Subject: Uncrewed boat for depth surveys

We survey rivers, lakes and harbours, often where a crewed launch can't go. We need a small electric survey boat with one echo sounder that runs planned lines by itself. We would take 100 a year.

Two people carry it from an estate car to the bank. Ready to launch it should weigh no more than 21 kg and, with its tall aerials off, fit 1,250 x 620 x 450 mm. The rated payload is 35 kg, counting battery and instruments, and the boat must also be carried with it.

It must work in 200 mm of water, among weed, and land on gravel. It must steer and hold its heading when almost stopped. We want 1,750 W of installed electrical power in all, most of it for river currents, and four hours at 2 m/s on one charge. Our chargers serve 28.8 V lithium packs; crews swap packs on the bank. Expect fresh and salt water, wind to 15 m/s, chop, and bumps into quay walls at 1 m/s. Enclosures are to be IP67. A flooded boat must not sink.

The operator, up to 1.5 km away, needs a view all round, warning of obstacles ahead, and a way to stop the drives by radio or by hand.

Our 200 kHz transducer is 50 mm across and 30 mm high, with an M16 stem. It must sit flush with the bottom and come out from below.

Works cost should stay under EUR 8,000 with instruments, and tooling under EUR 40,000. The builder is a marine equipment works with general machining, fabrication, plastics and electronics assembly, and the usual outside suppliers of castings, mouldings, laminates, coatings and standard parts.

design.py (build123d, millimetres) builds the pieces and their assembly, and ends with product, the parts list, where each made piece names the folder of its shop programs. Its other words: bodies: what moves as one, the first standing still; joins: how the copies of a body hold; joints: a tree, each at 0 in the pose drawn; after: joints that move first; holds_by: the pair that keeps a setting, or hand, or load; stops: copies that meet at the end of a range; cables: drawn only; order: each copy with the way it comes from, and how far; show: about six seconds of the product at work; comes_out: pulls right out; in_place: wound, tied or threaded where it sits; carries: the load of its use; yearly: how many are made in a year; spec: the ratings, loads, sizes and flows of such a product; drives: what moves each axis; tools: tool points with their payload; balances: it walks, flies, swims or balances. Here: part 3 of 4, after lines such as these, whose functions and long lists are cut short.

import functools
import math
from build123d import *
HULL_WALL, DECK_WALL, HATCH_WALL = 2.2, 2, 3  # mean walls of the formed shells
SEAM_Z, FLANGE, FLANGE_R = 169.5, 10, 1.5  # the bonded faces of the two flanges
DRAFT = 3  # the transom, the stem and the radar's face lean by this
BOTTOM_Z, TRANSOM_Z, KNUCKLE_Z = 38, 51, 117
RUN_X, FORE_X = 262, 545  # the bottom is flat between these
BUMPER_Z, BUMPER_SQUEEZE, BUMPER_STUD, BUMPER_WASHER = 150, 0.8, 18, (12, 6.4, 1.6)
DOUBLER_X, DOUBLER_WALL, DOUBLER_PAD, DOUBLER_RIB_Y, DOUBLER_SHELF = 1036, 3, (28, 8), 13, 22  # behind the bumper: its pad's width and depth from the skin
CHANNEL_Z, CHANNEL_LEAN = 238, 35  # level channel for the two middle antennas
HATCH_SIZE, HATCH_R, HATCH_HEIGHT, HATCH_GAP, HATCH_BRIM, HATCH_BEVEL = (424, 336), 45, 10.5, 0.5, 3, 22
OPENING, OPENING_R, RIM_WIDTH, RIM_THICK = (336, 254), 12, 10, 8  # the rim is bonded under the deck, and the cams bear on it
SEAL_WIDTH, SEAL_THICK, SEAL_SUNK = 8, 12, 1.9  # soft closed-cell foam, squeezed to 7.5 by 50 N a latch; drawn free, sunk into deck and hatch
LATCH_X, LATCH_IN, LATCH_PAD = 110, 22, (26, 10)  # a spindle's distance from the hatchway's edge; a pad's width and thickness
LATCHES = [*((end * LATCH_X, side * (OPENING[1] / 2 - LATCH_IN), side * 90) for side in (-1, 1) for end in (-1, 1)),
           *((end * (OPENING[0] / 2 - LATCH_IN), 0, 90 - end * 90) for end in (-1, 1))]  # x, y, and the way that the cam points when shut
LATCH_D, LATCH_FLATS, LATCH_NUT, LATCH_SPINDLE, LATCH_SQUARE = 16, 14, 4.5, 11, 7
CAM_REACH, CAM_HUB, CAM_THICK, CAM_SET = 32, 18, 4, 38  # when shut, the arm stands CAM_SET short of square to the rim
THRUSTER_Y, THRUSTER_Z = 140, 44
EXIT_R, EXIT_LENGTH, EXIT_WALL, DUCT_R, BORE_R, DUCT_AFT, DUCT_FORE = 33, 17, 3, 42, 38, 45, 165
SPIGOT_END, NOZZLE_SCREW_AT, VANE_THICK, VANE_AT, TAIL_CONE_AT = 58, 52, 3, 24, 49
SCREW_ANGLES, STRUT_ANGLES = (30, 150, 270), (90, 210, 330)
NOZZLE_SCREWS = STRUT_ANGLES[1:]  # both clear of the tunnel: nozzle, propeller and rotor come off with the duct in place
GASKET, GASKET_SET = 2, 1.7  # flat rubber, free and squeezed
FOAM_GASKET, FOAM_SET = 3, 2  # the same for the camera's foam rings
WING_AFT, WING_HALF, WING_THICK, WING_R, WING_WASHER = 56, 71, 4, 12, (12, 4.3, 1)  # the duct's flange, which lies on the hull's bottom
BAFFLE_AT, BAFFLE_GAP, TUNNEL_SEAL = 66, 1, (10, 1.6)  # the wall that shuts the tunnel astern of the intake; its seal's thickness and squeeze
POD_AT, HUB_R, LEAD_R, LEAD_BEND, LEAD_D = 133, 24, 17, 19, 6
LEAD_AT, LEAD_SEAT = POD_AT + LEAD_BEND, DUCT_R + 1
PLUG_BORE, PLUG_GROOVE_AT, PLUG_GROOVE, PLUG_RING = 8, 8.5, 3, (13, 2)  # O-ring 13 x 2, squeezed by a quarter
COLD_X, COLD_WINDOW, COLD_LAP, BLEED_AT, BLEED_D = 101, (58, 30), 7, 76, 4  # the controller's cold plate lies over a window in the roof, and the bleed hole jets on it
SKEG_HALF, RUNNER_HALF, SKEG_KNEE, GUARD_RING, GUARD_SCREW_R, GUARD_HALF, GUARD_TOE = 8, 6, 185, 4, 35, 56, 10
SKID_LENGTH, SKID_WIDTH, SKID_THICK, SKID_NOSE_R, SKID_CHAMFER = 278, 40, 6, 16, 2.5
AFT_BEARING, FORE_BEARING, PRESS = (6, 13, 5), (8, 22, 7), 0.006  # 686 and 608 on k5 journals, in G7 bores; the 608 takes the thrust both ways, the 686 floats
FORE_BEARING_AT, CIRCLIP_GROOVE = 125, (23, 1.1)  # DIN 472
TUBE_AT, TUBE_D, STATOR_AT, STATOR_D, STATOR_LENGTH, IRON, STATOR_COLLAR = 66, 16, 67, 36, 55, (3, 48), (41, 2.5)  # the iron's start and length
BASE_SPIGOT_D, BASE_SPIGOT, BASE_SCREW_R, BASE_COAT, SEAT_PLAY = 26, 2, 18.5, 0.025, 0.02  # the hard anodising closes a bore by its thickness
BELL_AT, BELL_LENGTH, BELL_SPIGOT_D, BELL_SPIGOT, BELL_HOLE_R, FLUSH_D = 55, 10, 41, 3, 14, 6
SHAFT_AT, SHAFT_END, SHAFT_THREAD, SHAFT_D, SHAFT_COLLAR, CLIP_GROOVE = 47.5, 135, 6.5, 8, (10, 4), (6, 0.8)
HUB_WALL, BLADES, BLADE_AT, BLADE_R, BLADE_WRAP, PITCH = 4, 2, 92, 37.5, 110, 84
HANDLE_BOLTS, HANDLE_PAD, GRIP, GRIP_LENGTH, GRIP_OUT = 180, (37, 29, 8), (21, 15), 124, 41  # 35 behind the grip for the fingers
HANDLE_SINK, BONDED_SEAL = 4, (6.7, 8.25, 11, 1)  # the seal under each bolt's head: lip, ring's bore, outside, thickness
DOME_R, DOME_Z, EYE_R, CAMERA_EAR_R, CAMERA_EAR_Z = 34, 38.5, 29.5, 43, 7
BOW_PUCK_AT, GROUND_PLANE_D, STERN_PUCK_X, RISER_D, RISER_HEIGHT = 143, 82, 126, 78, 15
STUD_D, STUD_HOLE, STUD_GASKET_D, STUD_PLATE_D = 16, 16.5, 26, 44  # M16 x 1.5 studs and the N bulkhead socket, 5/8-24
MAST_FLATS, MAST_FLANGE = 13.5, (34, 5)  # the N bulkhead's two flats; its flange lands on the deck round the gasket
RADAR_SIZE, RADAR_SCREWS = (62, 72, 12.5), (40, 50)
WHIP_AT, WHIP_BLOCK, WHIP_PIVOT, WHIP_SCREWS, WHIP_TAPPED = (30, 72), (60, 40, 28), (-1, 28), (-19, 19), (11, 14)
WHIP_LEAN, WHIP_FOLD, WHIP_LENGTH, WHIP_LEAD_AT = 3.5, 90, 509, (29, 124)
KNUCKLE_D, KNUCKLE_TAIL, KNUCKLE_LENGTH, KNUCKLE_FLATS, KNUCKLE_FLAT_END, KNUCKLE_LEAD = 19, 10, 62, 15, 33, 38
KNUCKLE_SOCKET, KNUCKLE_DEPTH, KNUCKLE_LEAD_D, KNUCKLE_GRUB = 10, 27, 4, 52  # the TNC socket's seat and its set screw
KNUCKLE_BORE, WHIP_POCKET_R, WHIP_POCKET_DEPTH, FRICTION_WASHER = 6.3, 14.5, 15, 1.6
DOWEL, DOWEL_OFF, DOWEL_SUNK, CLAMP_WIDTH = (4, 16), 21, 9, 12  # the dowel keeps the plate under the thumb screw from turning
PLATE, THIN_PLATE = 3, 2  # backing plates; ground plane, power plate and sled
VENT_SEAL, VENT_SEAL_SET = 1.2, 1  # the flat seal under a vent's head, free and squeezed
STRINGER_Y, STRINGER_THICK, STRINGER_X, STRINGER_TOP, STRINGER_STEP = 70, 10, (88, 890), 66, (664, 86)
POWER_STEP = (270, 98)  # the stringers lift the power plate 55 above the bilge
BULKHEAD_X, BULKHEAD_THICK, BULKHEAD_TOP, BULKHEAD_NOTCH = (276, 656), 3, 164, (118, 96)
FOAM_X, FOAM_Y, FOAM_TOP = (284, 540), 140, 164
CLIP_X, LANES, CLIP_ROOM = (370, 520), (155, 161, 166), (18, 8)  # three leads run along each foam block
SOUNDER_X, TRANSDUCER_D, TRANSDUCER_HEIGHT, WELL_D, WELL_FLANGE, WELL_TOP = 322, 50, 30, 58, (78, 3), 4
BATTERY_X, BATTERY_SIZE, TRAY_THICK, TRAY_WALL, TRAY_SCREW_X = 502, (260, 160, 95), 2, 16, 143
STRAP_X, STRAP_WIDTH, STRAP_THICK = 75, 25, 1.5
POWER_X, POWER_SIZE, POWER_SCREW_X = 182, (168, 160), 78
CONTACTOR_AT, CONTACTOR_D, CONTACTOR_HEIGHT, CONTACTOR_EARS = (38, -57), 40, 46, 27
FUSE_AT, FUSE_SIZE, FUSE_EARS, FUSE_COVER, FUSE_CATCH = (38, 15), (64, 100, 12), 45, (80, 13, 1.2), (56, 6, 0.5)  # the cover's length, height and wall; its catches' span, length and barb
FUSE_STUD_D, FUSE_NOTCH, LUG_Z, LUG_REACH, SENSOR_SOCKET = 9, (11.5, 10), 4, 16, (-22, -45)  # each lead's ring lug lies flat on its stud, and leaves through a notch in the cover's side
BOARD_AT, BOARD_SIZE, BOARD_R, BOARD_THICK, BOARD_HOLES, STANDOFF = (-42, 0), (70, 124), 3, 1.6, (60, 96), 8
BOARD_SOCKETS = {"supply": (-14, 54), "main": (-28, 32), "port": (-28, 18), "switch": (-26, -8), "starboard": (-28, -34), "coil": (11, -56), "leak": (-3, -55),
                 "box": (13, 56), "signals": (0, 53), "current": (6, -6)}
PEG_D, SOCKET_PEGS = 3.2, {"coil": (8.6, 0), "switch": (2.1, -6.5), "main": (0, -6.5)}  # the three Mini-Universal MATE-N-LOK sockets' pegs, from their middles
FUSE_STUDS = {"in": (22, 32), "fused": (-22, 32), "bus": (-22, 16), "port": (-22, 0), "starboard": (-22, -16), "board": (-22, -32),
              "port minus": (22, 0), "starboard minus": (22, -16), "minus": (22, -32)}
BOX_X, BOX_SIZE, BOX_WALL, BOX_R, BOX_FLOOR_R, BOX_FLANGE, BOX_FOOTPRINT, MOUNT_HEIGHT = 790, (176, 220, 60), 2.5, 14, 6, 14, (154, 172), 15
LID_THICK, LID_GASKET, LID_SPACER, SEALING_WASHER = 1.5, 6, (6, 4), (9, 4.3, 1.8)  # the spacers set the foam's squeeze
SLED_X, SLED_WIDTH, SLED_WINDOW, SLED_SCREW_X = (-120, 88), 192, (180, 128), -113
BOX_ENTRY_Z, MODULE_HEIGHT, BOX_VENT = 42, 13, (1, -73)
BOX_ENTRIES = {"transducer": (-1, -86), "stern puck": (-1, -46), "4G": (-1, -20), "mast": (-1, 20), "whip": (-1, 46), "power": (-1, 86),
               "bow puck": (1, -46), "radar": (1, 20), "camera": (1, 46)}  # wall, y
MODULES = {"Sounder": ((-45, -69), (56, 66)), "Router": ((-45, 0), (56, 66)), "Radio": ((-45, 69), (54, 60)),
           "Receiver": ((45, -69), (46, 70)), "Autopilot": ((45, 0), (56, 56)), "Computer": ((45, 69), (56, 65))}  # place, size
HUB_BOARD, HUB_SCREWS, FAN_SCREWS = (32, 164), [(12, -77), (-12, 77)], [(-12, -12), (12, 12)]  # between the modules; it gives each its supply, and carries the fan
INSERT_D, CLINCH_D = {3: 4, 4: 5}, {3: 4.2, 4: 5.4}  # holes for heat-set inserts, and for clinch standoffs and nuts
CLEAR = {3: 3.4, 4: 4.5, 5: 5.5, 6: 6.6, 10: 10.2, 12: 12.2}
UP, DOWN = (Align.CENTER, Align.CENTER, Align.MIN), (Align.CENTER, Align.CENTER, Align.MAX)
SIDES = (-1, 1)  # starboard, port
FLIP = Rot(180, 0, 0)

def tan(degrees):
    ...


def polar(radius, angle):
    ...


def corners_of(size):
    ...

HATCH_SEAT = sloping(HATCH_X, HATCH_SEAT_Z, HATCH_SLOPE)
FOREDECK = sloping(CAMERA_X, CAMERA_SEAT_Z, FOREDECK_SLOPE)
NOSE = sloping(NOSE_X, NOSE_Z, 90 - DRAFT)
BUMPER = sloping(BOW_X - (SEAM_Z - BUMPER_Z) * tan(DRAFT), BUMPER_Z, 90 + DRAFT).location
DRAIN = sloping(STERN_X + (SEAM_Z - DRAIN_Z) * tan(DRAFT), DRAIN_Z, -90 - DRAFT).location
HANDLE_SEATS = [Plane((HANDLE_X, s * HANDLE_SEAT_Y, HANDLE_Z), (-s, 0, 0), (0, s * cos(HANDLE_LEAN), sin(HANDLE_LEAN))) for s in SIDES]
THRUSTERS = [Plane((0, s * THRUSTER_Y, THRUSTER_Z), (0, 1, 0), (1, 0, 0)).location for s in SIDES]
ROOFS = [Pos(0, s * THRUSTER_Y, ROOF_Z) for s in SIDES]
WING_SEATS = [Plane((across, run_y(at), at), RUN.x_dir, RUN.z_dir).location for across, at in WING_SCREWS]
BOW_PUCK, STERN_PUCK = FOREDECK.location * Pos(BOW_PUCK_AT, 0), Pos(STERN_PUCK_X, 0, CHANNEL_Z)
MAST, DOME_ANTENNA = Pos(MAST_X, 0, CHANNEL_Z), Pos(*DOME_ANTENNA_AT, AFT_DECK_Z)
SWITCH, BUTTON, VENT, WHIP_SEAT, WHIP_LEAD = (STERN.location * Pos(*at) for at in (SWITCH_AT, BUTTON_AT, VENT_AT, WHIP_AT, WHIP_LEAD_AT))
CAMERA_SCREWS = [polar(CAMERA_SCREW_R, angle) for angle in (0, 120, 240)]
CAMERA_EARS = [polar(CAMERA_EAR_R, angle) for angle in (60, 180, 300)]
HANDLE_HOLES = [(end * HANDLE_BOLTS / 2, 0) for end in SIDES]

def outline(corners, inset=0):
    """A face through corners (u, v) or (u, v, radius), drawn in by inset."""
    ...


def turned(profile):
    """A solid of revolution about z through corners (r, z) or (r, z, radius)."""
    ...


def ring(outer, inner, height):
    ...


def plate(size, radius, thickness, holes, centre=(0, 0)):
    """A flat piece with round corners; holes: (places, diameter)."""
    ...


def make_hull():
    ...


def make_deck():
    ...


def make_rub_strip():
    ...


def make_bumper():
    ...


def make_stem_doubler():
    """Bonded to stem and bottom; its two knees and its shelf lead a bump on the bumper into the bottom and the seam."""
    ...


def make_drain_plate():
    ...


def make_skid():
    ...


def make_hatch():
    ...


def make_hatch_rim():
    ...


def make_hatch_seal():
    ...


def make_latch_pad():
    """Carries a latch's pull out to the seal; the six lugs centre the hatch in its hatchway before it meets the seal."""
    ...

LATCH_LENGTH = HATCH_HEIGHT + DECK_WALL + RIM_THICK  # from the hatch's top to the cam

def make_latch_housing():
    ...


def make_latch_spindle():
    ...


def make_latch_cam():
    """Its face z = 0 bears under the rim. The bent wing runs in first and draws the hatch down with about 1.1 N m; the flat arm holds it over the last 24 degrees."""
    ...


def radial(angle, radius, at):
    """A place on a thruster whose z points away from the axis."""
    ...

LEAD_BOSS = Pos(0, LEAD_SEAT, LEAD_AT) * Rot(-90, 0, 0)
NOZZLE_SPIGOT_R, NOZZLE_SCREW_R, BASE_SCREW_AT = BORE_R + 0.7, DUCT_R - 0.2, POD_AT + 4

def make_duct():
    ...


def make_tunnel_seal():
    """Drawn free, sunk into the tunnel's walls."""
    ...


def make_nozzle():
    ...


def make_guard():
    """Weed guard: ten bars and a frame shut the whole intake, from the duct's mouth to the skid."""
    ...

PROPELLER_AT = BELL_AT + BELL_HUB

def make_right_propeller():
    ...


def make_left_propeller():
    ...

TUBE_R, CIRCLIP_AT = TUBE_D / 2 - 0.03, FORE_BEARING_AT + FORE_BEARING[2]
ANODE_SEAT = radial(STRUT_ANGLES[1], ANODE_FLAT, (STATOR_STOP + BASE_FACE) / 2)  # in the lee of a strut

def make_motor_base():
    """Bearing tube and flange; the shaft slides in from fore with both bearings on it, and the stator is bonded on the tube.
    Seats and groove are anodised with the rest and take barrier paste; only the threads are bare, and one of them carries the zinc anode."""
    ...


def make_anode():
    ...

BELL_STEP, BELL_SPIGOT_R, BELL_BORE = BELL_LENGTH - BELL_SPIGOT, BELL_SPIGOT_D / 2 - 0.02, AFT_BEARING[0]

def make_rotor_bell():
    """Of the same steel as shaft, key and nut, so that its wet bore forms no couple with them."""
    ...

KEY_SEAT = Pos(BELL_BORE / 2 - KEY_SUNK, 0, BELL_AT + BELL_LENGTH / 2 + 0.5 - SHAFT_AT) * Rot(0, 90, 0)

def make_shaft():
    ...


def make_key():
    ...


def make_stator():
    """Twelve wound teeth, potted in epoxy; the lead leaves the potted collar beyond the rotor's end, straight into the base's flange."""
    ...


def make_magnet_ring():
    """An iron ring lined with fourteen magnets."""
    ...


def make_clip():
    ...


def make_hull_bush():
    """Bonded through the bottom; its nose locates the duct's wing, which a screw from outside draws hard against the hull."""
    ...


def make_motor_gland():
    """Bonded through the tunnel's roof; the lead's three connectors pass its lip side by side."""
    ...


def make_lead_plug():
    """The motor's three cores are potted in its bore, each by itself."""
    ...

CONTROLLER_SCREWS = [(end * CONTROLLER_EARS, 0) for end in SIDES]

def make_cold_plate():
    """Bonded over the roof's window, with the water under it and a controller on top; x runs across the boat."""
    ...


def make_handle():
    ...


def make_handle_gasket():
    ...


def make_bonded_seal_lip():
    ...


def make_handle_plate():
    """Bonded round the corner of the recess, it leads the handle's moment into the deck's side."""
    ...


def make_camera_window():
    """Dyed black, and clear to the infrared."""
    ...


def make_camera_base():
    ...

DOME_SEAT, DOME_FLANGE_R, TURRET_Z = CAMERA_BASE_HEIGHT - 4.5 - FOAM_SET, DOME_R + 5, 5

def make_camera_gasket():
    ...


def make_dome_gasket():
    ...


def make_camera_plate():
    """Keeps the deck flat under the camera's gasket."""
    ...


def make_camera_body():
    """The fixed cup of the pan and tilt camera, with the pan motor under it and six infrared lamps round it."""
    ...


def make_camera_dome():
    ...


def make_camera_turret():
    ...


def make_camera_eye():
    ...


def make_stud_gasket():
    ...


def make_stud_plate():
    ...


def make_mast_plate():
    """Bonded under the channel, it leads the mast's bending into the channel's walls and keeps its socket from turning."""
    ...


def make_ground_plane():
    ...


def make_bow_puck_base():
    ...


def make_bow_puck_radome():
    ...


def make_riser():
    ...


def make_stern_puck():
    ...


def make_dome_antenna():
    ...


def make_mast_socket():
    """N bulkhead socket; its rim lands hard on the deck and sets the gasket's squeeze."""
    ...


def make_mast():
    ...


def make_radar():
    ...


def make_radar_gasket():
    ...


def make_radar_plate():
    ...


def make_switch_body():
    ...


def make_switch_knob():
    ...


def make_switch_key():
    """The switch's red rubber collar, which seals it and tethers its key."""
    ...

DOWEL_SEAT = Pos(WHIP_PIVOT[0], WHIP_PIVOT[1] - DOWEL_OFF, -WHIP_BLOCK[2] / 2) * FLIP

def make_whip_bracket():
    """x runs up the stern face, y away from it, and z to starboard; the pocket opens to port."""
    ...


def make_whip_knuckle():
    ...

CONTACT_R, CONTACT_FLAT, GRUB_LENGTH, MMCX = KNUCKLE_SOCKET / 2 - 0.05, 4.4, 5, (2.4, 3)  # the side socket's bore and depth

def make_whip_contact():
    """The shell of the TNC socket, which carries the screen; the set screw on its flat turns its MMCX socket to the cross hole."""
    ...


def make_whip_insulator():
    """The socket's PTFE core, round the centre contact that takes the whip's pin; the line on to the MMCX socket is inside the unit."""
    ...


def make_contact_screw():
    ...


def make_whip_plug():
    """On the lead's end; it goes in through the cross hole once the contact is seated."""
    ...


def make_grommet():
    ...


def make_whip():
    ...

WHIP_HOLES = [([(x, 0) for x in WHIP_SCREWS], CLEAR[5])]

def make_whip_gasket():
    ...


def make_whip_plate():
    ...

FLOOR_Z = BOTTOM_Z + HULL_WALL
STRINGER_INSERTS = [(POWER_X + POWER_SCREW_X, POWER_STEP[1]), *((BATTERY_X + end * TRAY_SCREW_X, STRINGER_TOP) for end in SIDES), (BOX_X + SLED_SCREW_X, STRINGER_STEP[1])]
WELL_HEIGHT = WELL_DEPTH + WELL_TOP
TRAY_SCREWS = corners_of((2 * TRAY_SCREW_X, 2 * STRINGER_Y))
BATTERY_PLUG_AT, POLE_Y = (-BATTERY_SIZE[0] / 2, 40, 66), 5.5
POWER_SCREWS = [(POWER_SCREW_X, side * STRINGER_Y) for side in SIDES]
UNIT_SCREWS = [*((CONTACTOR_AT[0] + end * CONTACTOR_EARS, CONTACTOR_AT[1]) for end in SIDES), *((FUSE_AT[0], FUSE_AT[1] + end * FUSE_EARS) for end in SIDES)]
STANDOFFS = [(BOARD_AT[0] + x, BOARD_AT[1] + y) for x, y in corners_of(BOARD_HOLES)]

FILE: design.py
def make_fuse_cover():
    """Snaps on over the wired block and pulls straight off it: its notches are open below, and the fingers between them carry sloped barbs. A wall stands beside the battery's plus."""
    (length, height, wall), (span, reach, barb), side = FUSE_COVER, FUSE_CATCH, FUSE_SIZE[0] / 2
    with BuildPart() as cover:
        with BuildSketch():
            RectangleRounded(2 * (side + wall), length, wall)
        extrude(amount=height)
        Box(2 * side, length - 2 * wall, height - wall, align=UP, mode=Mode.SUBTRACT)
        with BuildSketch(Plane.XZ, Plane.XZ.rotated((0, 0, 180))):
            add(outline([(side, 0), (side, 2 - reach), (side - barb, 2 - reach - barb), (side, -reach), (side + wall, -reach), (side + wall, 0)]))
        extrude(amount=span / 2, both=True)
        with Locations((FUSE_STUDS["in"][0], FUSE_STUDS["in"][1] / 2)):  # clear of the side, which must spring
            Box(14, wall, height, align=UP)
        with Locations(*[(math.copysign(side, x), y, FUSE_NOTCH[1]) for x, y in FUSE_STUDS.values()]):
            Box(4 * wall, FUSE_NOTCH[0], height + reach, align=DOWN, mode=Mode.SUBTRACT)
    return cover.part


def make_power_board():
    pegs = [(BOARD_SOCKETS[name][0] + x, BOARD_SOCKETS[name][1] + y) for name, (x, y) in SOCKET_PEGS.items()]
    return plate(BOARD_SIZE, BOARD_R, BOARD_THICK, [(corners_of(BOARD_HOLES), 3.2), (pegs, PEG_D)])


def make_hub_board():
    return plate(HUB_BOARD, BOARD_R, BOARD_THICK, [(HUB_SCREWS + FAN_SCREWS, 3.2)])


def make_leak_probe():
    with BuildPart() as probe:
        Box(14, 20, 6, align=UP)
        fillet(probe.edges().filter_by(Axis.Z), 2)
    return probe.part


def module_screws(size):
    return [(end * (size[0] / 2 - 4), end * (size[1] / 2 - 4)) for end in SIDES]


def box_entry(wall, y):
    return Pos(wall * (BOX_SIZE[0] / 2 + BOX_ENTRY_Z * tan(DRAFT)), y, BOX_ENTRY_Z) * Rot(0, wall * (90 + DRAFT), 0)


BOX_FEET, SLED_SCREWS = corners_of(BOX_FOOTPRINT), [(SLED_SCREW_X, side * STRINGER_Y) for side in SIDES]
MODULE_SCREWS = [(x + u, y + v) for (x, y), size in MODULES.values() for u, v in module_screws(size)]
STANDOFF_HOLES = MODULE_SCREWS + HUB_SCREWS + FAN_SCREWS
LID_SIZE, LID_R = [side + 2 * BOX_FLANGE for side in BOX_SIZE[:2]], BOX_R + BOX_FLANGE
LID_SCREWS = [*corners_of((LID_SIZE[0] - 10, BOX_SIZE[1] - 2 * BOX_R)), *corners_of((BOX_SIZE[0] / 2, LID_SIZE[1] - 10)), *((end * (LID_SIZE[0] / 2 - 5), 0) for end in SIDES)]
BOX_HOLES = {
    CLEAR[3]: [*(Pos(x, y) * FLIP for x, y in STANDOFF_HOLES), *(Pos(x, y, BOX_SIZE[2]) for x, y in LID_SCREWS)],
    CLEAR[4]: [Pos(x, y) * FLIP for x, y in BOX_FEET], CLEAR[10]: [box_entry(*entry) for entry in BOX_ENTRIES.values()], CLEAR[12]: [box_entry(*BOX_VENT)],
}


def box_body(inset):
    """The electronics box as a solid, inset from its outer skin; it stands 5 above the flange."""
    with BuildPart() as body:
        with BuildSketch(Plane.XY.offset(inset)):
            step = inset * tan(45 - DRAFT / 2)
            RectangleRounded(BOX_SIZE[0] - 2 * step, BOX_SIZE[1] - 2 * step, BOX_R - step)
        extrude(amount=BOX_SIZE[2] + 5 - inset, taper=-DRAFT)
        fillet(body.edges().group_by(Axis.Z)[0], BOX_FLOOR_R - inset)
    return body.part


def make_box():
    height = BOX_SIZE[2]
    with BuildPart() as box:
        add(box_body(0))
        with BuildSketch(Plane.XY.offset(height)):
            RectangleRounded(*LID_SIZE, LID_R)
        extrude(amount=-BOX_WALL)
        split(bisect_by=Plane.XY.offset(height), keep=Keep.BOTTOM)
        add(box_body(BOX_WALL), mode=Mode.SUBTRACT)
        for d, places in BOX_HOLES.items():
            with Locations(*places):
                Hole(d / 2, BOX_WALL + 1)
    return box.part


def make_box_gasket():
    with BuildPart() as gasket:
        add(plate([side + 2 for side in LID_SIZE], LID_R + 1, LID_GASKET, [(LID_SCREWS, LID_SPACER[0] + 0.2)]))
        with BuildSketch():
            RectangleRounded(BOX_SIZE[0] + 2, BOX_SIZE[1] + 2, BOX_R + 1)
        extrude(amount=LID_GASKET, mode=Mode.SUBTRACT)
    return gasket.part


def make_box_lid():
    return plate(LID_SIZE, LID_R, LID_THICK, [(LID_SCREWS, CLEAR[3])])


def make_sled():
    """Carries the box on its rubber mounts, and comes out with it through the hatchway for service."""
    (aft, fore), middle = SLED_X, (sum(SLED_X) / 2, 0)
    with BuildPart() as sled:
        add(plate((fore - aft, SLED_WIDTH), 6, THIN_PLATE, [(BOX_FEET + SLED_SCREWS, CLEAR[4])], middle))
        with BuildSketch():
            with Locations(middle):
                RectangleRounded(*SLED_WINDOW, 12)
        extrude(amount=THIN_PLATE, mode=Mode.SUBTRACT)
    return sled.part


SOCKET_GRID = (36, 14)  # each module has three sockets along its aft edge and three along its fore edge


def make_module(name):
    size = MODULES[name][1]
    with BuildPart() as module:
        add(plate(size, 2, BOARD_THICK, [(module_screws(size), 3.2)]))
        with Locations((0, 0, BOARD_THICK)):
            Box(22, size[1] - 12, 6, align=UP)  # shield
            with GridLocations(*SOCKET_GRID, 2, 3):
                Box(7, 9, MODULE_HEIGHT - BOARD_THICK, align=UP)
    return module.part


def make_mount_foot():
    return turned([(0, -10), (1.5, -10), (2, -9.5), (2, 0), (7.2, 0), (7.2, 1.5), (0, 1.5)])


def make_mount_rubber():
    return turned([(0, 1.5), (7.5, 1.5), (7.5, MOUNT_HEIGHT - 1.5), (3.14, MOUNT_HEIGHT - 1.5), (3.14, MOUNT_HEIGHT - 5), (0, MOUNT_HEIGHT - 5)])


def make_mount_head():
    top = MOUNT_HEIGHT
    return turned([(0, top - 5), (3.12, top - 5), (3.12, top - 1.5), (7.2, top - 1.5), (7.2, top), (2, top), (2, top - 4), (0, top - 4)])


# ================================================================ Standard parts
def hexagon(across, height):
    with BuildPart() as part:
        with BuildSketch():
            RegularPolygon(across / 2, 6, major_radius=False)
        extrude(amount=height)
    return part.part


CAP_HEADS = {3: (5.5, 2.5), 4: (7, 3), 5: (8.5, 4)}  # diameter, key
BUTTON_HEADS = {3: (5.7, 1.65, 2), 4: (7.6, 2.2, 2.5), 6: (10.5, 3.3, 4)}  # diameter, height, key


def screw(d, length, head, key, top):
    with BuildPart() as part:
        add(turned([(0, -length), (0.38 * d, -length), (d / 2, 0.12 * d - length), *head, (0, top)]))
        with Locations((0, 0, top - 0.45 * d)):
            add(hexagon(key, d), mode=Mode.SUBTRACT)
    return part.part


def cap_screw(d, length):
    head, key = CAP_HEADS[d]
    return screw(d, length, [(d / 2, 0), (head / 2, 0), (head / 2, 0.9 * d), (head / 2 - 0.1 * d, d)], key, d)


def button_screw(d, length):
    head, height, key = BUTTON_HEADS[d]
    return screw(d, length, [(d / 2, 0), (head / 2, 0), (head / 2, 0.15 * height), (0.44 * head, 0.45 * height), (0.22 * head, height)], key, height)


def make_latch_screw():
    return screw(4, 8, [(2, 0), (4.7, 0), (4.7, 0.8), (3.4, 1), (1.8, 2.2)], 2.5, 2.2)


def sunk_screw(length):
    return screw(3, length, [(1.5, -1.86), (3.36, 0)], 2, 0)


def tapping_screw(length):
    with BuildPart() as part:
        add(turned([(0, -length), (0.3, -length), (1.45, 2.3 - length), (1.45, 0), (2.75, 0), (2.75, 1.4), (1.8, 2.4), (0, 2.4)]))
        with Locations((0, 0, 2.4)), PolarLocations(0, 2, 0, 180):
            Box(2.8, 0.7, 1.4, align=DOWN, mode=Mode.SUBTRACT)
    return part.part


def nut(d, across, height, collar=0):
    with BuildPart() as part:
        add(hexagon(across, height))
        Cylinder(0.45 * across, height + collar, align=UP)
        Hole(d / 2)
    return part.part


def insert(d, length):
    return turned([(d / 2, -length), (INSERT_D[d] / 2, -length), (INSERT_D[d] / 2, 0), (d / 2, 0)])


def make_clinch_nut():
    return turned([(2, -0.9), (CLINCH_D[4] / 2, -0.9), (CLINCH_D[4] / 2, 0), (3.95, 0), (3.95, 2), (2, 2)])


def make_dowel():
    r, length = DOWEL[0] / 2, DOWEL[1]
    return turned([(0, 0), (r - 0.4, 0), (r, 0.4), (r, length - 0.4), (r - 0.4, length), (0, length)])


def make_o_ring():
    with BuildPart() as part:
        Torus(sum(PLUG_RING) / 2, PLUG_RING[1] / 2)
    return part.part


PENETRATOR_HEIGHT, PENETRATOR_SHANK = 14, 11


def make_penetrator():
    """A hollow M10 x 1 bolt with a face seal, in which a cable is potted."""
    with BuildPart() as part:
        add(hexagon(16, 6))
        Cylinder(6, PENETRATOR_HEIGHT, align=UP)
        Cylinder(5, PENETRATOR_SHANK, align=DOWN)
        Hole(LEAD_D / 2 + 0.3)
    return part.part


def make_plug():
    """A flat M12 x 1 plug: the drain, and with a membrane the vent."""
    with BuildPart() as part:
        add(hexagon(17, 4))
        Cylinder(6, 10, align=DOWN)
    return part.part


def make_thumb_screw():
    with BuildPart() as part:
        add(turned([(0, -30), (2.4, -30), (3, -29.4), (3, 0), (6, 0), (6, 10), (12, 10, 0.6), (12, 15, 0.6), (0, 15)]))
        with Locations((0, 0, 12.5)), PolarLocations(12, 24):
            Box(0.8, 0.8, 5, rotation=(0, 0, 45), mode=Mode.SUBTRACT)
    return part.part


HEXAGON_STANDOFF_MALE_M = 3  # both threads, major diameter
HEXAGON_STANDOFF_MALE_PITCH = 0.5  # thread pitch
HEXAGON_STANDOFF_MALE_L = 8  # length of the hexagon, the height that it gives
HEXAGON_STANDOFF_MALE_STUD = 6  # stud length
HEXAGON_STANDOFF_MALE_AF = 5.5  # width across flats
HEXAGON_STANDOFF_MALE_DEPTH = 6  # female thread depth


def make_hexagon_standoff_male_standoff():
    up, down = (Align.CENTER, Align.CENTER, Align.MIN), (Align.CENTER, Align.CENTER, Align.MAX)
    with BuildPart() as standoff:
        Cylinder(0.59 * HEXAGON_STANDOFF_MALE_AF, HEXAGON_STANDOFF_MALE_L, align=up)
        chamfer(standoff.edges().filter_by(GeomType.CIRCLE), 0.08 * HEXAGON_STANDOFF_MALE_AF)  # turned ends, which cut the hexagon's corners
        with BuildSketch():
            RegularPolygon(HEXAGON_STANDOFF_MALE_AF / 2, 6, major_radius=False, rotation=30)
        extrude(amount=HEXAGON_STANDOFF_MALE_L, mode=Mode.INTERSECT)
        with Locations((0, 0, HEXAGON_STANDOFF_MALE_L)):
            Cylinder(HEXAGON_STANDOFF_MALE_M / 2, HEXAGON_STANDOFF_MALE_DEPTH, align=down, mode=Mode.SUBTRACT)  # female thread, at its major diameter
        Cylinder(HEXAGON_STANDOFF_MALE_M / 2 - 0.65 * HEXAGON_STANDOFF_MALE_PITCH, 1.5 * HEXAGON_STANDOFF_MALE_PITCH, align=down)  # undercut
        with Locations((0, 0, -1.5 * HEXAGON_STANDOFF_MALE_PITCH)):
            Cylinder(HEXAGON_STANDOFF_MALE_M / 2, HEXAGON_STANDOFF_MALE_STUD - 1.5 * HEXAGON_STANDOFF_MALE_PITCH, align=down)  # stud
        chamfer(standoff.edges().group_by(Axis.Z)[0], 0.6 * HEXAGON_STANDOFF_MALE_PITCH)
    return standoff.part


INTERNAL_CIRCLIP_T = 1  # ring thickness
INTERNAL_CIRCLIP_LUG = 4.2  # height of the lugs, across the ring

INTERNAL_CIRCLIP_B = 2.5  # ring's width opposite the gap
INTERNAL_CIRCLIP_HOLE = 2  # plier holes
INTERNAL_CIRCLIP_GROOVE = 23  # groove diameter
INTERNAL_CIRCLIP_GAP = 5.1  # gap between the lugs, fitted


def make_internal_circlip_ring():
    outer = INTERNAL_CIRCLIP_GROOVE / 2  # it presses on the groove's floor
    reach, across = outer - INTERNAL_CIRCLIP_LUG + INTERNAL_CIRCLIP_HOLE, INTERNAL_CIRCLIP_GAP / 2 + INTERNAL_CIRCLIP_HOLE  # a plier hole from the middle of the ring, and of the gap
    turn = math.asin(across / reach)
    with BuildPart() as circlip:
        with BuildSketch() as flat:
            Circle(outer + INTERNAL_CIRCLIP_B)
            with Locations((0, -0.2 * INTERNAL_CIRCLIP_B)):
                Circle(outer - 0.8 * INTERNAL_CIRCLIP_B, mode=Mode.SUBTRACT)  # off centre: the ring thins towards its lugs
            with Locations(Location((0, 0, 0), (0, 0, math.degrees(turn)))):
                with Locations((-INTERNAL_CIRCLIP_GAP / 4, -outer)):
                    Rectangle(2 * INTERNAL_CIRCLIP_HOLE + INTERNAL_CIRCLIP_GAP / 2, 2 * INTERNAL_CIRCLIP_LUG)
            mirror(about=Plane.YZ)
            Circle(outer, mode=Mode.INTERSECT)
            Rectangle(INTERNAL_CIRCLIP_GAP, 2 * outer, align=(Align.CENTER, Align.MAX), mode=Mode.SUBTRACT)
            fillet(flat.vertices(), 0.2 * INTERNAL_CIRCLIP_B)
            with Locations(*[(side * across, -reach * math.cos(turn)) for side in (-1, 1)]):
                Circle(INTERNAL_CIRCLIP_HOLE / 2, mode=Mode.SUBTRACT)  # for the pliers
        extrude(amount=INTERNAL_CIRCLIP_T)
    return circlip.part


FAN_S = 30  # side of the square frame
FAN_T = 10  # depth of the frame
FAN_P = 24  # pitch of the four screw holes
FAN_HOLE = 3.2  # screw hole
FAN_FL = 5  # thickness of each of the two flanges
FAN_BORE = 27.6  # air duct's inner diameter
FAN_HUB = 16  # rotor hub's diameter
FAN_BLADES = 7  # blades
FAN_ARMS = 3  # struts that hold the motor
FAN_ARM = 1.8  # depth of the struts
FAN_WIRE = 1.0  # lead's outer diameter


def make_fan_frame():
    with BuildPart() as frame:
        with BuildSketch(Plane.XY, Plane.XY.offset(FAN_T - FAN_FL)):
            RectangleRounded(FAN_S, FAN_S, (FAN_S - FAN_P) * 0.42)
        extrude(amount=FAN_FL)
        with Locations((0, 0, FAN_T / 2)):
            Cylinder(FAN_S / 2 - 0.2, FAN_T)
            Cylinder(FAN_BORE / 2, FAN_T, mode=Mode.SUBTRACT)
        with Locations((0, 0, FAN_ARM / 2)):
            Cylinder(FAN_HUB / 2, FAN_ARM)  # motor's base, with the circuit board inside
        reach = (FAN_BORE + 1 - FAN_HUB) / 2 + 1
        for k in range(FAN_ARMS):
            with Locations(Location((0, 0, 0), (0, 0, 360 / FAN_ARMS * k - 90)) * Location((FAN_HUB / 2 - 1 + reach / 2, 0, FAN_ARM / 2))):
                Box(reach, 2 * FAN_WIRE + 1.4, FAN_ARM)
        with Locations(*[(x, y, FAN_T / 2) for x in (-FAN_P / 2, FAN_P / 2) for y in (-FAN_P / 2, FAN_P / 2)]):
            Cylinder(FAN_HOLE / 2, FAN_T, mode=Mode.SUBTRACT)
        with Locations((0, -FAN_HUB / 2 + 1 - FAN_S / 2, FAN_WIRE / 2)):
            Box(2 * FAN_WIRE + 0.1, FAN_S, FAN_WIRE + 0.1, mode=Mode.SUBTRACT)  # the leads' channel, out through the flange
    return frame.part


def make_fan_rotor():
    low, high = FAN_ARM + 0.4, FAN_T - 0.5
    tall, tip = high - low - 0.8, FAN_BORE / 2 - 0.012 * FAN_S - 0.1
    with BuildPart() as blade:
        for r, lean in ((FAN_HUB / 2 - 0.6, 48), (tip + 2, 28)):
            c, s = math.cos(math.radians(lean)), math.sin(math.radians(lean))
            half = tall / s / 2 * 0.94
            with BuildSketch(Plane((r, 0, (low + high) / 2), (0, c, s), (1, 0, 0))):
                with BuildLine():
                    ThreePointArc((-half, 0), (0, half * 0.14 + 0.5 + FAN_S / 150), (half, 0))
                    ThreePointArc((half, 0), (0, half * 0.14), (-half, 0))
                make_face()
        loft()
        with Locations((0, 0, (low + high) / 2)):
            Cylinder(tip, high - low, mode=Mode.INTERSECT)
    with BuildPart() as rotor:
        with Locations((0, 0, (low + high) / 2)):
            Cylinder(FAN_HUB / 2, high - low)
        fillet(rotor.edges().group_by(Axis.Z)[-1], FAN_HUB * 0.04)
        for k in range(FAN_BLADES):
            add(blade.part.rotate(Axis.Z, 360 / FAN_BLADES * k))
    return rotor.part


PANEL_PUSH_BUTTON_BARREL = 19  # barrel thread, major diameter
PANEL_PUSH_BUTTON_HEAD = 22  # head diameter
PANEL_PUSH_BUTTON_HEAD_H = 2  # head height
PANEL_PUSH_BUTTON_BUTTON = 14.5  # button diameter
PANEL_PUSH_BUTTON_RAISE = 0.3  # how far the button stands above the head
PANEL_PUSH_BUTTON_TRAVEL = 2.5  # button travel
PANEL_PUSH_BUTTON_THREAD_L = 16  # threaded length behind the panel's front
PANEL_PUSH_BUTTON_DEPTH = 30  # depth behind the panel's front, without the tabs
PANEL_PUSH_BUTTON_TABS = [[-4.75, 0], [0, 0], [4.75, 0]]  # tabs' places, x and y
PANEL_PUSH_BUTTON_TAB_L = 7  # tab length
PANEL_PUSH_BUTTON_NUT = 22  # nut across flats
PANEL_PUSH_BUTTON_PANEL = 2  # panel thickness for which the nut is drawn


def make_panel_push_button_body():
    with BuildPart() as body:
        with Locations((0, 0, PANEL_PUSH_BUTTON_HEAD_H / 2)):
            Cylinder(PANEL_PUSH_BUTTON_HEAD / 2, PANEL_PUSH_BUTTON_HEAD_H)
        chamfer(body.edges().sort_by(Axis.Z)[-1], 0.8)
        with Locations((0, 0, -PANEL_PUSH_BUTTON_THREAD_L / 2)):
            Cylinder(PANEL_PUSH_BUTTON_BARREL / 2, PANEL_PUSH_BUTTON_THREAD_L)
        with Locations((0, 0, -PANEL_PUSH_BUTTON_DEPTH / 2)):
            Cylinder(PANEL_PUSH_BUTTON_BARREL / 2 - 1, PANEL_PUSH_BUTTON_DEPTH)  # plastic switch block
        with Locations(*[(x, y, -PANEL_PUSH_BUTTON_DEPTH - PANEL_PUSH_BUTTON_TAB_L / 2) for x, y in PANEL_PUSH_BUTTON_TABS]):
            Box(0.5, 2.8, PANEL_PUSH_BUTTON_TAB_L)
        with Locations(*[Location((x, y, -PANEL_PUSH_BUTTON_DEPTH - PANEL_PUSH_BUTTON_TAB_L + 2), (0, 90, 0)) for x, y in PANEL_PUSH_BUTTON_TABS]):
            Cylinder(0.6, 1, mode=Mode.SUBTRACT)
        with Locations((0, 0, PANEL_PUSH_BUTTON_HEAD_H - 2.6 - PANEL_PUSH_BUTTON_TRAVEL)):
            Cylinder(PANEL_PUSH_BUTTON_BUTTON / 2 + 0.1, 9, align=(Align.CENTER, Align.CENTER, Align.MIN), mode=Mode.SUBTRACT)
    return body.part


def make_panel_push_button_button():
    with BuildPart() as button:
        with Locations((0, 0, PANEL_PUSH_BUTTON_HEAD_H - 2.5)):
            Cylinder(PANEL_PUSH_BUTTON_BUTTON / 2, 2.5 + PANEL_PUSH_BUTTON_RAISE, align=(Align.CENTER, Align.CENTER, Align.MIN))
        fillet(button.edges().sort_by(Axis.Z)[-1], 0.25)
    return button.part


def make_panel_push_button_nut():
    with BuildPart() as nut:
        with BuildSketch(Plane.XY.offset(-PANEL_PUSH_BUTTON_PANEL)):
            RegularPolygon(PANEL_PUSH_BUTTON_NUT / 2, 6, major_radius=False)
            Circle(PANEL_PUSH_BUTTON_BARREL / 2 + 0.04, mode=Mode.SUBTRACT)
        extrude(amount=-3)
    return nut.part


# ================================================================ Where each copy sits
HATCH, CAMERA = HATCH_SEAT.location, FOREDECK.location * Pos(0, 0, FOAM_SET)
EYE = CAMERA * Pos(0, 0, DOME_Z)
LATCH_SEATS = [HATCH * Pos(x, y, HATCH_HEIGHT) * Rot(0, 0, angle) for x, y, angle in LATCHES]
HANDLES = [seat.location for seat in HANDLE_SEATS]
BRACKET = WHIP_SEAT * Pos(0, 0, GASKET_SET) * Rot(90, 0, 0)
WHIP_FLOOR = BRACKET * Pos(*WHIP_PIVOT, WHIP_POCKET_DEPTH - WHIP_BLOCK[2] / 2) * FLIP  # z to port
WHIP = Pos((WHIP_FLOOR * Pos(0, 0, FRICTION_WASHER + KNUCKLE_FLATS / 2)).position) * Rot(0, -WHIP_LEAN, 0)
WELL, TRAY, POWER = Pos(SOUNDER_X, 0, BOTTOM_Z), Pos(BATTERY_X, 0, STRINGER_TOP), Pos(POWER_X, 0, POWER_STEP[1] + THIN_PLATE)
BATTERY, BOARD = TRAY * Pos(0, 0, TRAY_THICK), POWER * Pos(*BOARD_AT, STANDOFF)
BATTERY_PLUG = BATTERY * Pos(BATTERY_PLUG_AT) * Rot(0, -90, 0)
SLED = Pos(BOX_X, 0, STRINGER_STEP[1])
BOX = SLED * Pos(0, 0, THIN_PLATE + MOUNT_HEIGHT)
MOUNTS = [BOX * Pos(x, y, -MOUNT_HEIGHT) for x, y in BOX_FEET]
ENTRIES = {name: BOX * box_entry(*entry) for name, entry in BOX_ENTRIES.items()}
BOX_VENT_SEAT, HUB = BOX * box_entry(*BOX_VENT), BOX * Pos(0, 0, BOX_WALL + STANDOFF)
FAN = HUB * Pos(0, 0, BOARD_THICK + STANDOFF + FAN_T) * FLIP  # blows the modules' heat against the aluminium lid
CONTROLLERS = [roof * Pos(COLD_X, 0, HULL_WALL + PLATE) * Rot(0, 0, -side * 90) for side, roof in zip(SIDES, ROOFS)]
WHIP_SOCKET = WHIP * Location((0, CONTACT_R, KNUCKLE_LEAD), (-90, 0, 0))
LEAK_PROBE = Pos(SOUNDER_X, -52, FLOOR_Z)
HANDLE_SEAL_Z = GASKET_SET + HANDLE_PAD[2] - HANDLE_SINK


def on(frames, *places):
    return [frame * place for frame in frames for place in places]


def at(points, z):
    return [Pos(x, y, z) for x, y in points]


def along(*heights):
    return on(THRUSTERS, *[Pos(0, 0, z) for z in heights])


def behind(frame, depth, points=((0, 0),)):
    """Places on the inside of a wall, facing inward."""
    return [frame * Pos(x, y, -depth) * FLIP for x, y in points]


PLACES = {
    "Hull": [Location()], "Deck": [Location()], "Rub strip": [Pos(0, 0, SEAM_Z)],
    "Skid": [Pos(RUN_X, side * THRUSTER_Y, BOTTOM_Z - SKID_THICK) for side in SIDES],
    "Bumper": [BUMPER], "Stem doubler": [Location()], "Bumper washer": behind(BUMPER, DOUBLER_PAD[1]), "Bumper nut": behind(BUMPER, DOUBLER_PAD[1] + BUMPER_WASHER[2]),
    "Drain plug": [DRAIN], "Drain plate": behind(DRAIN, HULL_WALL), "Vent": on([VENT, BOX_VENT_SEAT], Pos(0, 0, VENT_SEAL_SET)), "Vent seal": [VENT, BOX_VENT_SEAT], "Vent nut": behind(VENT, DECK_WALL) + behind(BOX_VENT_SEAT, BOX_WALL),
    "Hatch": [HATCH], "Hatch rim": [HATCH * Pos(0, 0, -DECK_WALL - RIM_THICK)], "Hatch seal": [HATCH * Pos(0, 0, -SEAL_SUNK)], "Latch pad": on(LATCH_SEATS, Pos(0, 0, -HATCH_WALL - LATCH_PAD[1])),
    "Latch housing": LATCH_SEATS, "Latch spindle": LATCH_SEATS, "Latch nut": on(LATCH_SEATS, Pos(0, 0, -HATCH_WALL - LATCH_PAD[1]) * FLIP),
    "Latch cam": on(LATCH_SEATS, Pos(0, 0, -LATCH_LENGTH) * Rot(0, 0, CAM_SET) * FLIP), "Latch washer": on(LATCH_SEATS, Pos(0, 0, -LATCH_LENGTH - CAM_THICK) * FLIP),
    "Latch screw": on(LATCH_SEATS, Pos(0, 0, -LATCH_LENGTH - CAM_THICK - WING_WASHER[2]) * FLIP),
    "Duct": THRUSTERS, "Nozzle": THRUSTERS, "Guard": THRUSTERS, "Right propeller": along(PROPELLER_AT)[:1], "Left propeller": along(PROPELLER_AT)[1:],
    "Motor base": along(TUBE_AT), "Stator": along(STATOR_AT), "Magnet ring": along(BELL_AT + BELL_STEP), "Rotor bell": along(BELL_AT), "Shaft": along(SHAFT_AT),
    "Bearing inner": along(TUBE_AT), "Bearing outer": along(TUBE_AT), "Fore bearing inner": along(FORE_BEARING_AT), "Fore bearing outer": along(FORE_BEARING_AT),
    "Shim": along(BELL_AT + BELL_LENGTH), "Clip": along(CIRCLIP_AT + 0.05), "Circlip": along(CIRCLIP_AT + 0.05), "Key": on(along(SHAFT_AT), KEY_SEAT),
    "Shaft nut": on(along(BELL_AT), FLIP), "Anode": on(along(TUBE_AT), ANODE_SEAT),
    "Propeller screw": on(along(PROPELLER_AT - HUB_WALL), *[Pos(end * BELL_HOLE_R, 0) * FLIP for end in SIDES]),
    "Motor screw": on(THRUSTERS, *at([polar(BASE_SCREW_R, angle) for angle in SCREW_ANGLES], BASE_SCREW_AT)),
    "Nozzle insert": on(THRUSTERS, *[radial(angle, NOZZLE_SPIGOT_R - 0.4, NOZZLE_SCREW_AT) for angle in NOZZLE_SCREWS]),
    "Nozzle screw": on(THRUSTERS, *[radial(angle, NOZZLE_SCREW_R, NOZZLE_SCREW_AT) for angle in NOZZLE_SCREWS]),
    "Guard insert": on(THRUSTERS, *at([polar(GUARD_SCREW_R, angle) for angle in STRUT_ANGLES], DUCT_FORE)),
    "Guard screw": on(THRUSTERS, *at([polar(GUARD_SCREW_R, angle) for angle in STRUT_ANGLES], DUCT_FORE + GUARD_RING)),
    "Tunnel seal": along(BAFFLE_AT - TUNNEL_SEAL[0]), "Hull bush": on(on(THRUSTERS, *WING_SEATS), FLIP), "Thruster washer": on(on(THRUSTERS, *WING_SEATS), Pos(0, 0, WING_THICK)),
    "Thruster screw": on(on(THRUSTERS, *WING_SEATS), Pos(0, 0, WING_THICK + WING_WASHER[2])), "Motor gland": on(ROOFS, Pos(LEAD_AT, 0)),
    "Lead plug": on(THRUSTERS, LEAD_BOSS), "Lead O-ring": on(THRUSTERS, LEAD_BOSS * Pos(0, 0, PLUG_GROOVE_AT + PLUG_GROOVE / 2)),
    "Cold plate": on(CONTROLLERS, Pos(0, 0, -PLATE)), "Controller": CONTROLLERS, "Controller screw": on(CONTROLLERS, *at(CONTROLLER_SCREWS, PLATE)),
    "Controller nut": [place for seat in CONTROLLERS for place in behind(seat, PLATE, CONTROLLER_SCREWS)],
    "Handle": on(HANDLES, Pos(0, 0, GASKET_SET)), "Handle gasket": on(HANDLES, *at(HANDLE_HOLES, 0)), "Handle plate": on(HANDLES, *at(HANDLE_HOLES, -DECK_WALL - PLATE)),
    **{name: on(HANDLES, *at(HANDLE_HOLES, HANDLE_SEAL_Z)) for name in ("Bonded seal ring", "Bonded seal lip")},
    "Handle screw": on(HANDLES, *at(HANDLE_HOLES, HANDLE_SEAL_Z + BONDED_SEAL[3])),
    "Handle nut": [place for handle in HANDLES for place in behind(handle, DECK_WALL + PLATE, HANDLE_HOLES)],
    "Camera base": [CAMERA], "Camera window": [CAMERA, CAMERA * Rot(0, 0, 180)], "Camera gasket": [FOREDECK.location], "Dome gasket": [CAMERA * Pos(0, 0, DOME_SEAT + 2)],
    "Camera body": [CAMERA], "Camera dome": [CAMERA], "Camera turret": [CAMERA], "Camera eye": [EYE],
    "Camera ear screw": behind(CAMERA, 2 - CAMERA_EAR_Z, CAMERA_EARS), "Camera insert": behind(CAMERA, FOAM_SET, CAMERA_SCREWS),
    "Camera plate": [FOREDECK.location * Pos(0, 0, -DECK_WALL - PLATE)], "Camera screw": behind(FOREDECK.location, DECK_WALL + PLATE, CAMERA_SCREWS),
    "Ground plane": [BOW_PUCK], "Bow puck base": [BOW_PUCK * Pos(0, 0, THIN_PLATE)], "Bow puck radome": [BOW_PUCK * Pos(0, 0, THIN_PLATE + 8)],
    "Riser": [STERN_PUCK], "Stern puck": [STERN_PUCK * Pos(0, 0, RISER_HEIGHT)], "Dome antenna": [DOME_ANTENNA], "Mast socket": [MAST], "Mast": [MAST * Pos(0, 0, MAST_FLANGE[1])],
    "Stud gasket": [BOW_PUCK * Pos(0, 0, THIN_PLATE), STERN_PUCK * Pos(0, 0, RISER_HEIGHT), DOME_ANTENNA, MAST, WELL * Pos(0, 0, TRANSDUCER_HEIGHT)],
    "Stud plate": on([BOW_PUCK, DOME_ANTENNA], Pos(0, 0, -DECK_WALL) * FLIP), "Mast plate": [Pos(0, 0, CHANNEL_Z - DECK_WALL - PLATE)], "Mast nut": behind(MAST, DECK_WALL + PLATE),
    "Stud nut": [*on([BOW_PUCK, STERN_PUCK, DOME_ANTENNA], Pos(0, 0, -DECK_WALL - PLATE) * FLIP), WELL * Pos(0, 0, WELL_HEIGHT)],
    "Radar": [NOSE.location * Pos(0, 0, GASKET_SET)], "Radar gasket": [NOSE.location], "Radar plate": [NOSE.location * Pos(0, 0, -DECK_WALL - PLATE)],
    "Radar screw": behind(NOSE.location, DECK_WALL + PLATE, corners_of(RADAR_SCREWS)),
    "Switch body": [SWITCH], "Switch knob": [SWITCH], "Switch key": [SWITCH], "Switch nut": behind(SWITCH, DECK_WALL),
    "Main switch body": [BUTTON], "Main switch button": [BUTTON], "Main switch nut": [BUTTON],
    "Whip bracket": [BRACKET], "Whip gasket": [WHIP_SEAT], "Whip plate": [WHIP_SEAT * Pos(0, 0, -DECK_WALL - PLATE)],
    "Whip screw": behind(WHIP_SEAT, DECK_WALL + PLATE, WHIP_HOLES[0][0]), "Whip knuckle": [WHIP],
    "Grommet": [WHIP * Location((0, KNUCKLE_D / 2, KNUCKLE_LEAD), (-90, 0, 0))], "Whip": [WHIP * Pos(0, 0, KNUCKLE_LENGTH)],
    **{name: [WHIP * Pos(0, 0, KNUCKLE_LENGTH)] for name in ("Whip contact", "Whip insulator")}, "Whip plug": [WHIP_SOCKET],
    "Contact screw": [WHIP * Location((0, CONTACT_FLAT + GRUB_LENGTH, KNUCKLE_GRUB), (-90, 0, 0))],
    "Clamp dowel": [BRACKET * DOWEL_SEAT * Pos(0, 0, -DOWEL_SUNK)], "Clamp plate": [WHIP_FLOOR * Pos(0, 0, 2 * FRICTION_WASHER + KNUCKLE_FLATS)],
    "Friction washer": [WHIP_FLOOR, WHIP_FLOOR * Pos(0, 0, FRICTION_WASHER + KNUCKLE_FLATS)], "Thumb screw": [WHIP_FLOOR * Pos(0, 0, 2 * FRICTION_WASHER + KNUCKLE_FLATS + THIN_PLATE)],
    "Penetrator": on([*ENTRIES.values(), WHIP_LEAD], Pos(0, 0, GASKET_SET)), "Penetrator gasket": [*ENTRIES.values(), WHIP_LEAD],
    "Penetrator nut": [*on(ENTRIES.values(), Pos(0, 0, -BOX_WALL) * FLIP), *behind(WHIP_LEAD, DECK_WALL)],
    "Stringer": [Plane.XZ.offset(-side * STRINGER_Y - STRINGER_THICK / 2).location for side in SIDES],
    "Stringer insert": [Pos(x, side * STRINGER_Y, z) for side in SIDES for x, z in STRINGER_INSERTS],
    "Aft bulkhead": [Plane.YZ.offset(BULKHEAD_X[0]).location], "Fore bulkhead": [Plane.YZ.offset(BULKHEAD_X[1]).location],
    "Foam": [Pos(sum(FOAM_X) / 2, 0) * Rot(0, 0, angle) for angle in (180, 0)], "Cable clip": [Pos(x, side * (LANES[0] + LANES[2]) / 2, FOAM_TOP) for side in SIDES for x in CLIP_X],
    "Well": [WELL], "Transducer": [WELL], "Leak probe": [LEAK_PROBE],
    "Tray": [TRAY], "Tray screw": on([TRAY], *at(TRAY_SCREWS, TRAY_THICK)), "Battery": [BATTERY], "Battery plug": [BATTERY_PLUG],
    "Strap": [TRAY * Pos(end * STRAP_X, 0) for end in SIDES],
    "Power plate": [POWER * Pos(0, 0, -THIN_PLATE)], "Clinch nut": behind(POWER, THIN_PLATE, UNIT_SCREWS), "Power screw": on([POWER], *at(POWER_SCREWS, 0)),
    "Contactor": [POWER * Pos(*CONTACTOR_AT)], "Fuse block": [POWER * Pos(*FUSE_AT)], "Fuse cover": [POWER * Pos(*FUSE_AT, FUSE_SIZE[2])], "Unit screw": on([POWER], *at(UNIT_SCREWS, PLATE)),
    "Standoff": on([POWER], *at(STANDOFFS, -THIN_PLATE)), "Power board": [BOARD], "Board screw": on([POWER], *at(STANDOFFS, STANDOFF + BOARD_THICK)),
    "Sled": [SLED], "Sled screw": on([SLED], *at(SLED_SCREWS, THIN_PLATE)), "Mount nut": behind(SLED, 0, BOX_FEET),
    "Mount foot": MOUNTS, "Mount rubber": MOUNTS, "Mount head": MOUNTS,
    "Mount washer": on([BOX], *at(BOX_FEET, BOX_WALL)), "Mount screw": on([BOX], *at(BOX_FEET, BOX_WALL + SEALING_WASHER[2])),
    "Box": [BOX], "Box gasket": [BOX * Pos(0, 0, BOX_SIZE[2] - BOX_WALL / 2)], "Lid spacer": on([BOX], *at(LID_SCREWS, BOX_SIZE[2])), "Box lid": [BOX * Pos(0, 0, BOX_SIZE[2] + LID_SPACER[1])],
    "Lid nut": behind(BOX, BOX_WALL - BOX_SIZE[2], LID_SCREWS), "Lid screw": on([BOX], *at(LID_SCREWS, BOX_SIZE[2] + LID_SPACER[1] + LID_THICK)),
    **{name: [BOX * Pos(*place, BOX_WALL + STANDOFF)] for name, (place, size) in MODULES.items()},
    "Module standoff": on([BOX], *at(STANDOFF_HOLES, BOX_WALL)), "Module nut": behind(BOX, 0, STANDOFF_HOLES),
    "Module screw": on([BOX], *at(MODULE_SCREWS + HUB_SCREWS, BOX_WALL + STANDOFF + BOARD_THICK)),
    "Hub board": [HUB], "Fan standoff": on([HUB], *at(FAN_SCREWS, BOARD_THICK)), "Fan frame": [FAN], "Fan rotor": [FAN], "Fan screw": on([HUB], *at(FAN_SCREWS, BOARD_THICK + STANDOFF + FAN_T)),
}


def placed(name, piece):
    return [place * piece for place in PLACES[name]]


if __name__ == "__main__":
    assembly = Compound(children=[
        *placed("Hull", make_hull()),  # Hull
        *placed("Deck", make_deck()),  # Deck
        *placed("Rub strip", make_rub_strip()),  # Rub strip
        *placed("Skid", make_skid()),  # Skid
        *placed("Bumper", make_bumper()),  # Bumper
        *placed("Stem doubler", make_stem_doubler()),  # Stem doubler
        *placed("Bumper washer", ring(*BUMPER_WASHER)),  # Bumper washer
        *placed("Bumper nut", nut(6, 10, 5.2, 1.8)),  # Bumper nut
        *placed("Drain plug", make_plug()),  # Drain plug
        *placed("Drain plate", make_drain_plate()),  # Drain plate
        *placed("Vent", make_plug()),  # Vent
        *placed("Vent seal", ring(17, CLEAR[12], VENT_SEAL)),  # Vent seal
        *placed("Vent nut", nut(12, 18, 6)),  # Vent nut
        *placed("Hatch", make_hatch()),  # Hatch
        *placed("Hatch rim", make_hatch_rim()),  # Hatch rim
        *placed("Hatch seal", make_hatch_seal()),  # Hatch seal
        *placed("Latch pad", make_latch_pad()),  # Latch pad
        *placed("Latch housing", make_latch_housing()),  # Latch housing
        *placed("Latch spindle", make_latch_spindle()),  # Latch spindle
        *placed("Latch nut", nut(LATCH_D, 19, LATCH_NUT)),  # Latch nut
        *placed("Latch cam", make_latch_cam()),  # Latch cam
        *placed("Latch washer", ring(*WING_WASHER)),  # Latch washer
        *placed("Latch screw", make_latch_screw()),  # Latch screw
        *placed("Duct", make_duct()),  # Duct
        *placed("Nozzle", make_nozzle()),  # Nozzle
        *placed("Guard", make_guard()),  # Guard
        *placed("Right propeller", make_right_propeller()),  # Right propeller
        *placed("Left propeller", make_left_propeller()),  # Left propeller
        *placed("Motor base", make_motor_base()),  # Motor base
        *placed("Anode", make_anode()),  # Anode
        *placed("Stator", make_stator()),  # Stator
        *placed("Magnet ring", make_magnet_ring()),  # Magnet ring
        *placed("Rotor bell", make_rotor_bell()),  # Rotor bell
        *placed("Shaft", make_shaft()),  # Shaft
        *placed("Bearing inner", ring(8.2, AFT_BEARING[0], AFT_BEARING[2])),  # Bearing inner
        *placed("Bearing outer", ring(AFT_BEARING[1], 8.7, AFT_BEARING[2])),  # Bearing outer
        *placed("Fore bearing inner", ring(12.5, FORE_BEARING[0], FORE_BEARING[2])),  # Fore bearing inner
        *placed("Fore bearing outer", ring(FORE_BEARING[1], 13.1, FORE_BEARING[2])),  # Fore bearing outer
        *placed("Shim", ring(SHAFT_D, 6.1, TUBE_AT - BELL_AT - BELL_LENGTH)),  # Shim
        *placed("Clip", make_clip()),  # Clip
        *placed("Circlip", make_internal_circlip_ring()),  # Circlip
        *placed("Key", make_key()),  # Key
        *placed("Shaft nut", nut(5, 8, 4.7, 1.5)),  # Shaft nut
        *placed("Propeller screw", cap_screw(3, 8)),  # Propeller screw
        *placed("Motor screw", cap_screw(3, 10)),  # Motor screw
        *placed("Nozzle insert", insert(3, 4)),  # Nozzle insert
        *placed("Nozzle screw", sunk_screw(8)),  # Nozzle screw
        *placed("Guard insert", insert(3, 4)),  # Guard insert
        *placed("Guard screw", cap_screw(3, 8)),  # Guard screw
        *placed("Tunnel seal", make_tunnel_seal()),  # Tunnel seal
        *placed("Hull bush", make_hull_bush()),  # Hull bush
        *placed("Thruster washer", ring(*WING_WASHER)),  # Thruster washer
        *placed("Thruster screw", button_screw(4, 10)),  # Thruster screw
        *placed("Motor gland", make_motor_gland()),  # Motor gland
        *placed("Lead plug", make_lead_plug()),  # Lead plug
        *placed("Lead O-ring", make_o_ring()),  # Lead O-ring
        *placed("Cold plate", make_cold_plate()),  # Cold plate
        *placed("Controller nut", make_clinch_nut()),  # Controller nut
        *placed("Controller screw", cap_screw(4, 10)),  # Controller screw
        *placed("Handle", make_handle()),  # Handle
        *placed("Handle gasket", make_handle_gasket()),  # Handle gasket
        *placed("Bonded seal ring", ring(BONDED_SEAL[2], BONDED_SEAL[1], BONDED_SEAL[3])),  # Bonded seal ring
        *placed("Bonded seal lip", make_bonded_seal_lip()),  # Bonded seal lip
        *placed("Handle plate", make_handle_plate()),  # Handle plate
        *placed("Handle screw", button_screw(6, 20)),  # Handle screw
        *placed("Handle nut", nut(6, 10, 5.2, 1.8)),  # Handle nut
        *placed("Camera base", make_camera_base()),  # Camera base
        *placed("Camera window", make_camera_window()),  # Camera window
        *placed("Camera gasket", make_camera_gasket()),  # Camera gasket
        *placed("Dome gasket", make_dome_gasket()),  # Dome gasket
        *placed("Camera body", make_camera_body()),  # Camera body

        *placed("Camera dome", make_camera_dome()),  # Camera dome
        *placed("Camera turret", make_camera_turret()),  # Camera turret
        *placed("Camera eye", make_camera_eye()),  # Camera eye
        *placed("Camera ear screw", tapping_screw(9.5)),  # Camera ear screw
        *placed("Camera insert", insert(4, 6)),  # Camera insert
        *placed("Camera plate", make_camera_plate()),  # Camera plate
        *placed("Camera screw", cap_screw(4, 10)),  # Camera screw
        *placed("Ground plane", make_ground_plane()),  # Ground plane
        *placed("Bow puck base", make_bow_puck_base()),  # Bow puck base
        *placed("Bow puck radome", make_bow_puck_radome()),  # Bow puck radome
        *placed("Riser", make_riser()),  # Riser
        *placed("Stern puck", make_stern_puck()),  # Stern puck
        *placed("Dome antenna", make_dome_antenna()),  # Dome antenna
        *placed("Mast socket", make_mast_socket()),  # Mast socket
        *placed("Mast", make_mast()),  # Mast
        *placed("Stud gasket", make_stud_gasket()),  # Stud gasket
        *placed("Stud plate", make_stud_plate()),  # Stud plate
        *placed("Mast plate", make_mast_plate()),  # Mast plate
        *placed("Stud nut", nut(STUD_D, 24, 8)),  # Stud nut
        *placed("Mast nut", nut(STUD_D, 21, 4)),  # Mast nut
        *placed("Radar", make_radar()),  # Radar
        *placed("Radar gasket", make_radar_gasket()),  # Radar gasket
        *placed("Radar plate", make_radar_plate()),  # Radar plate
        *placed("Radar screw", cap_screw(4, 12)),  # Radar screw
        *placed("Switch body", make_switch_body()),  # Switch body
        *placed("Switch knob", make_switch_knob()),  # Switch knob
        *placed("Switch key", make_switch_key()),  # Switch key
        *placed("Switch nut", nut(22, 27, 5)),  # Switch nut
        *placed("Main switch body", make_panel_push_button_body()),  # Main switch body
        *placed("Main switch button", make_panel_push_button_button()),  # Main switch button
        *placed("Main switch nut", make_panel_push_button_nut()),  # Main switch nut
        *placed("Whip bracket", make_whip_bracket()),  # Whip bracket
        *placed("Whip gasket", make_whip_gasket()),  # Whip gasket
        *placed("Whip plate", make_whip_plate()),  # Whip plate
        *placed("Whip screw", cap_screw(5, 16)),  # Whip screw
        *placed("Whip knuckle", make_whip_knuckle()),  # Whip knuckle
        *placed("Whip contact", make_whip_contact()),  # Whip contact
        *placed("Whip insulator", make_whip_insulator()),  # Whip insulator
        *placed("Contact screw", make_contact_screw()),  # Contact screw
        *placed("Whip plug", make_whip_plug()),  # Whip plug
        *placed("Grommet", make_grommet()),  # Grommet
        *placed("Whip", make_whip()),  # Whip
        *placed("Friction washer", ring(12, 6.4, FRICTION_WASHER)),  # Friction washer
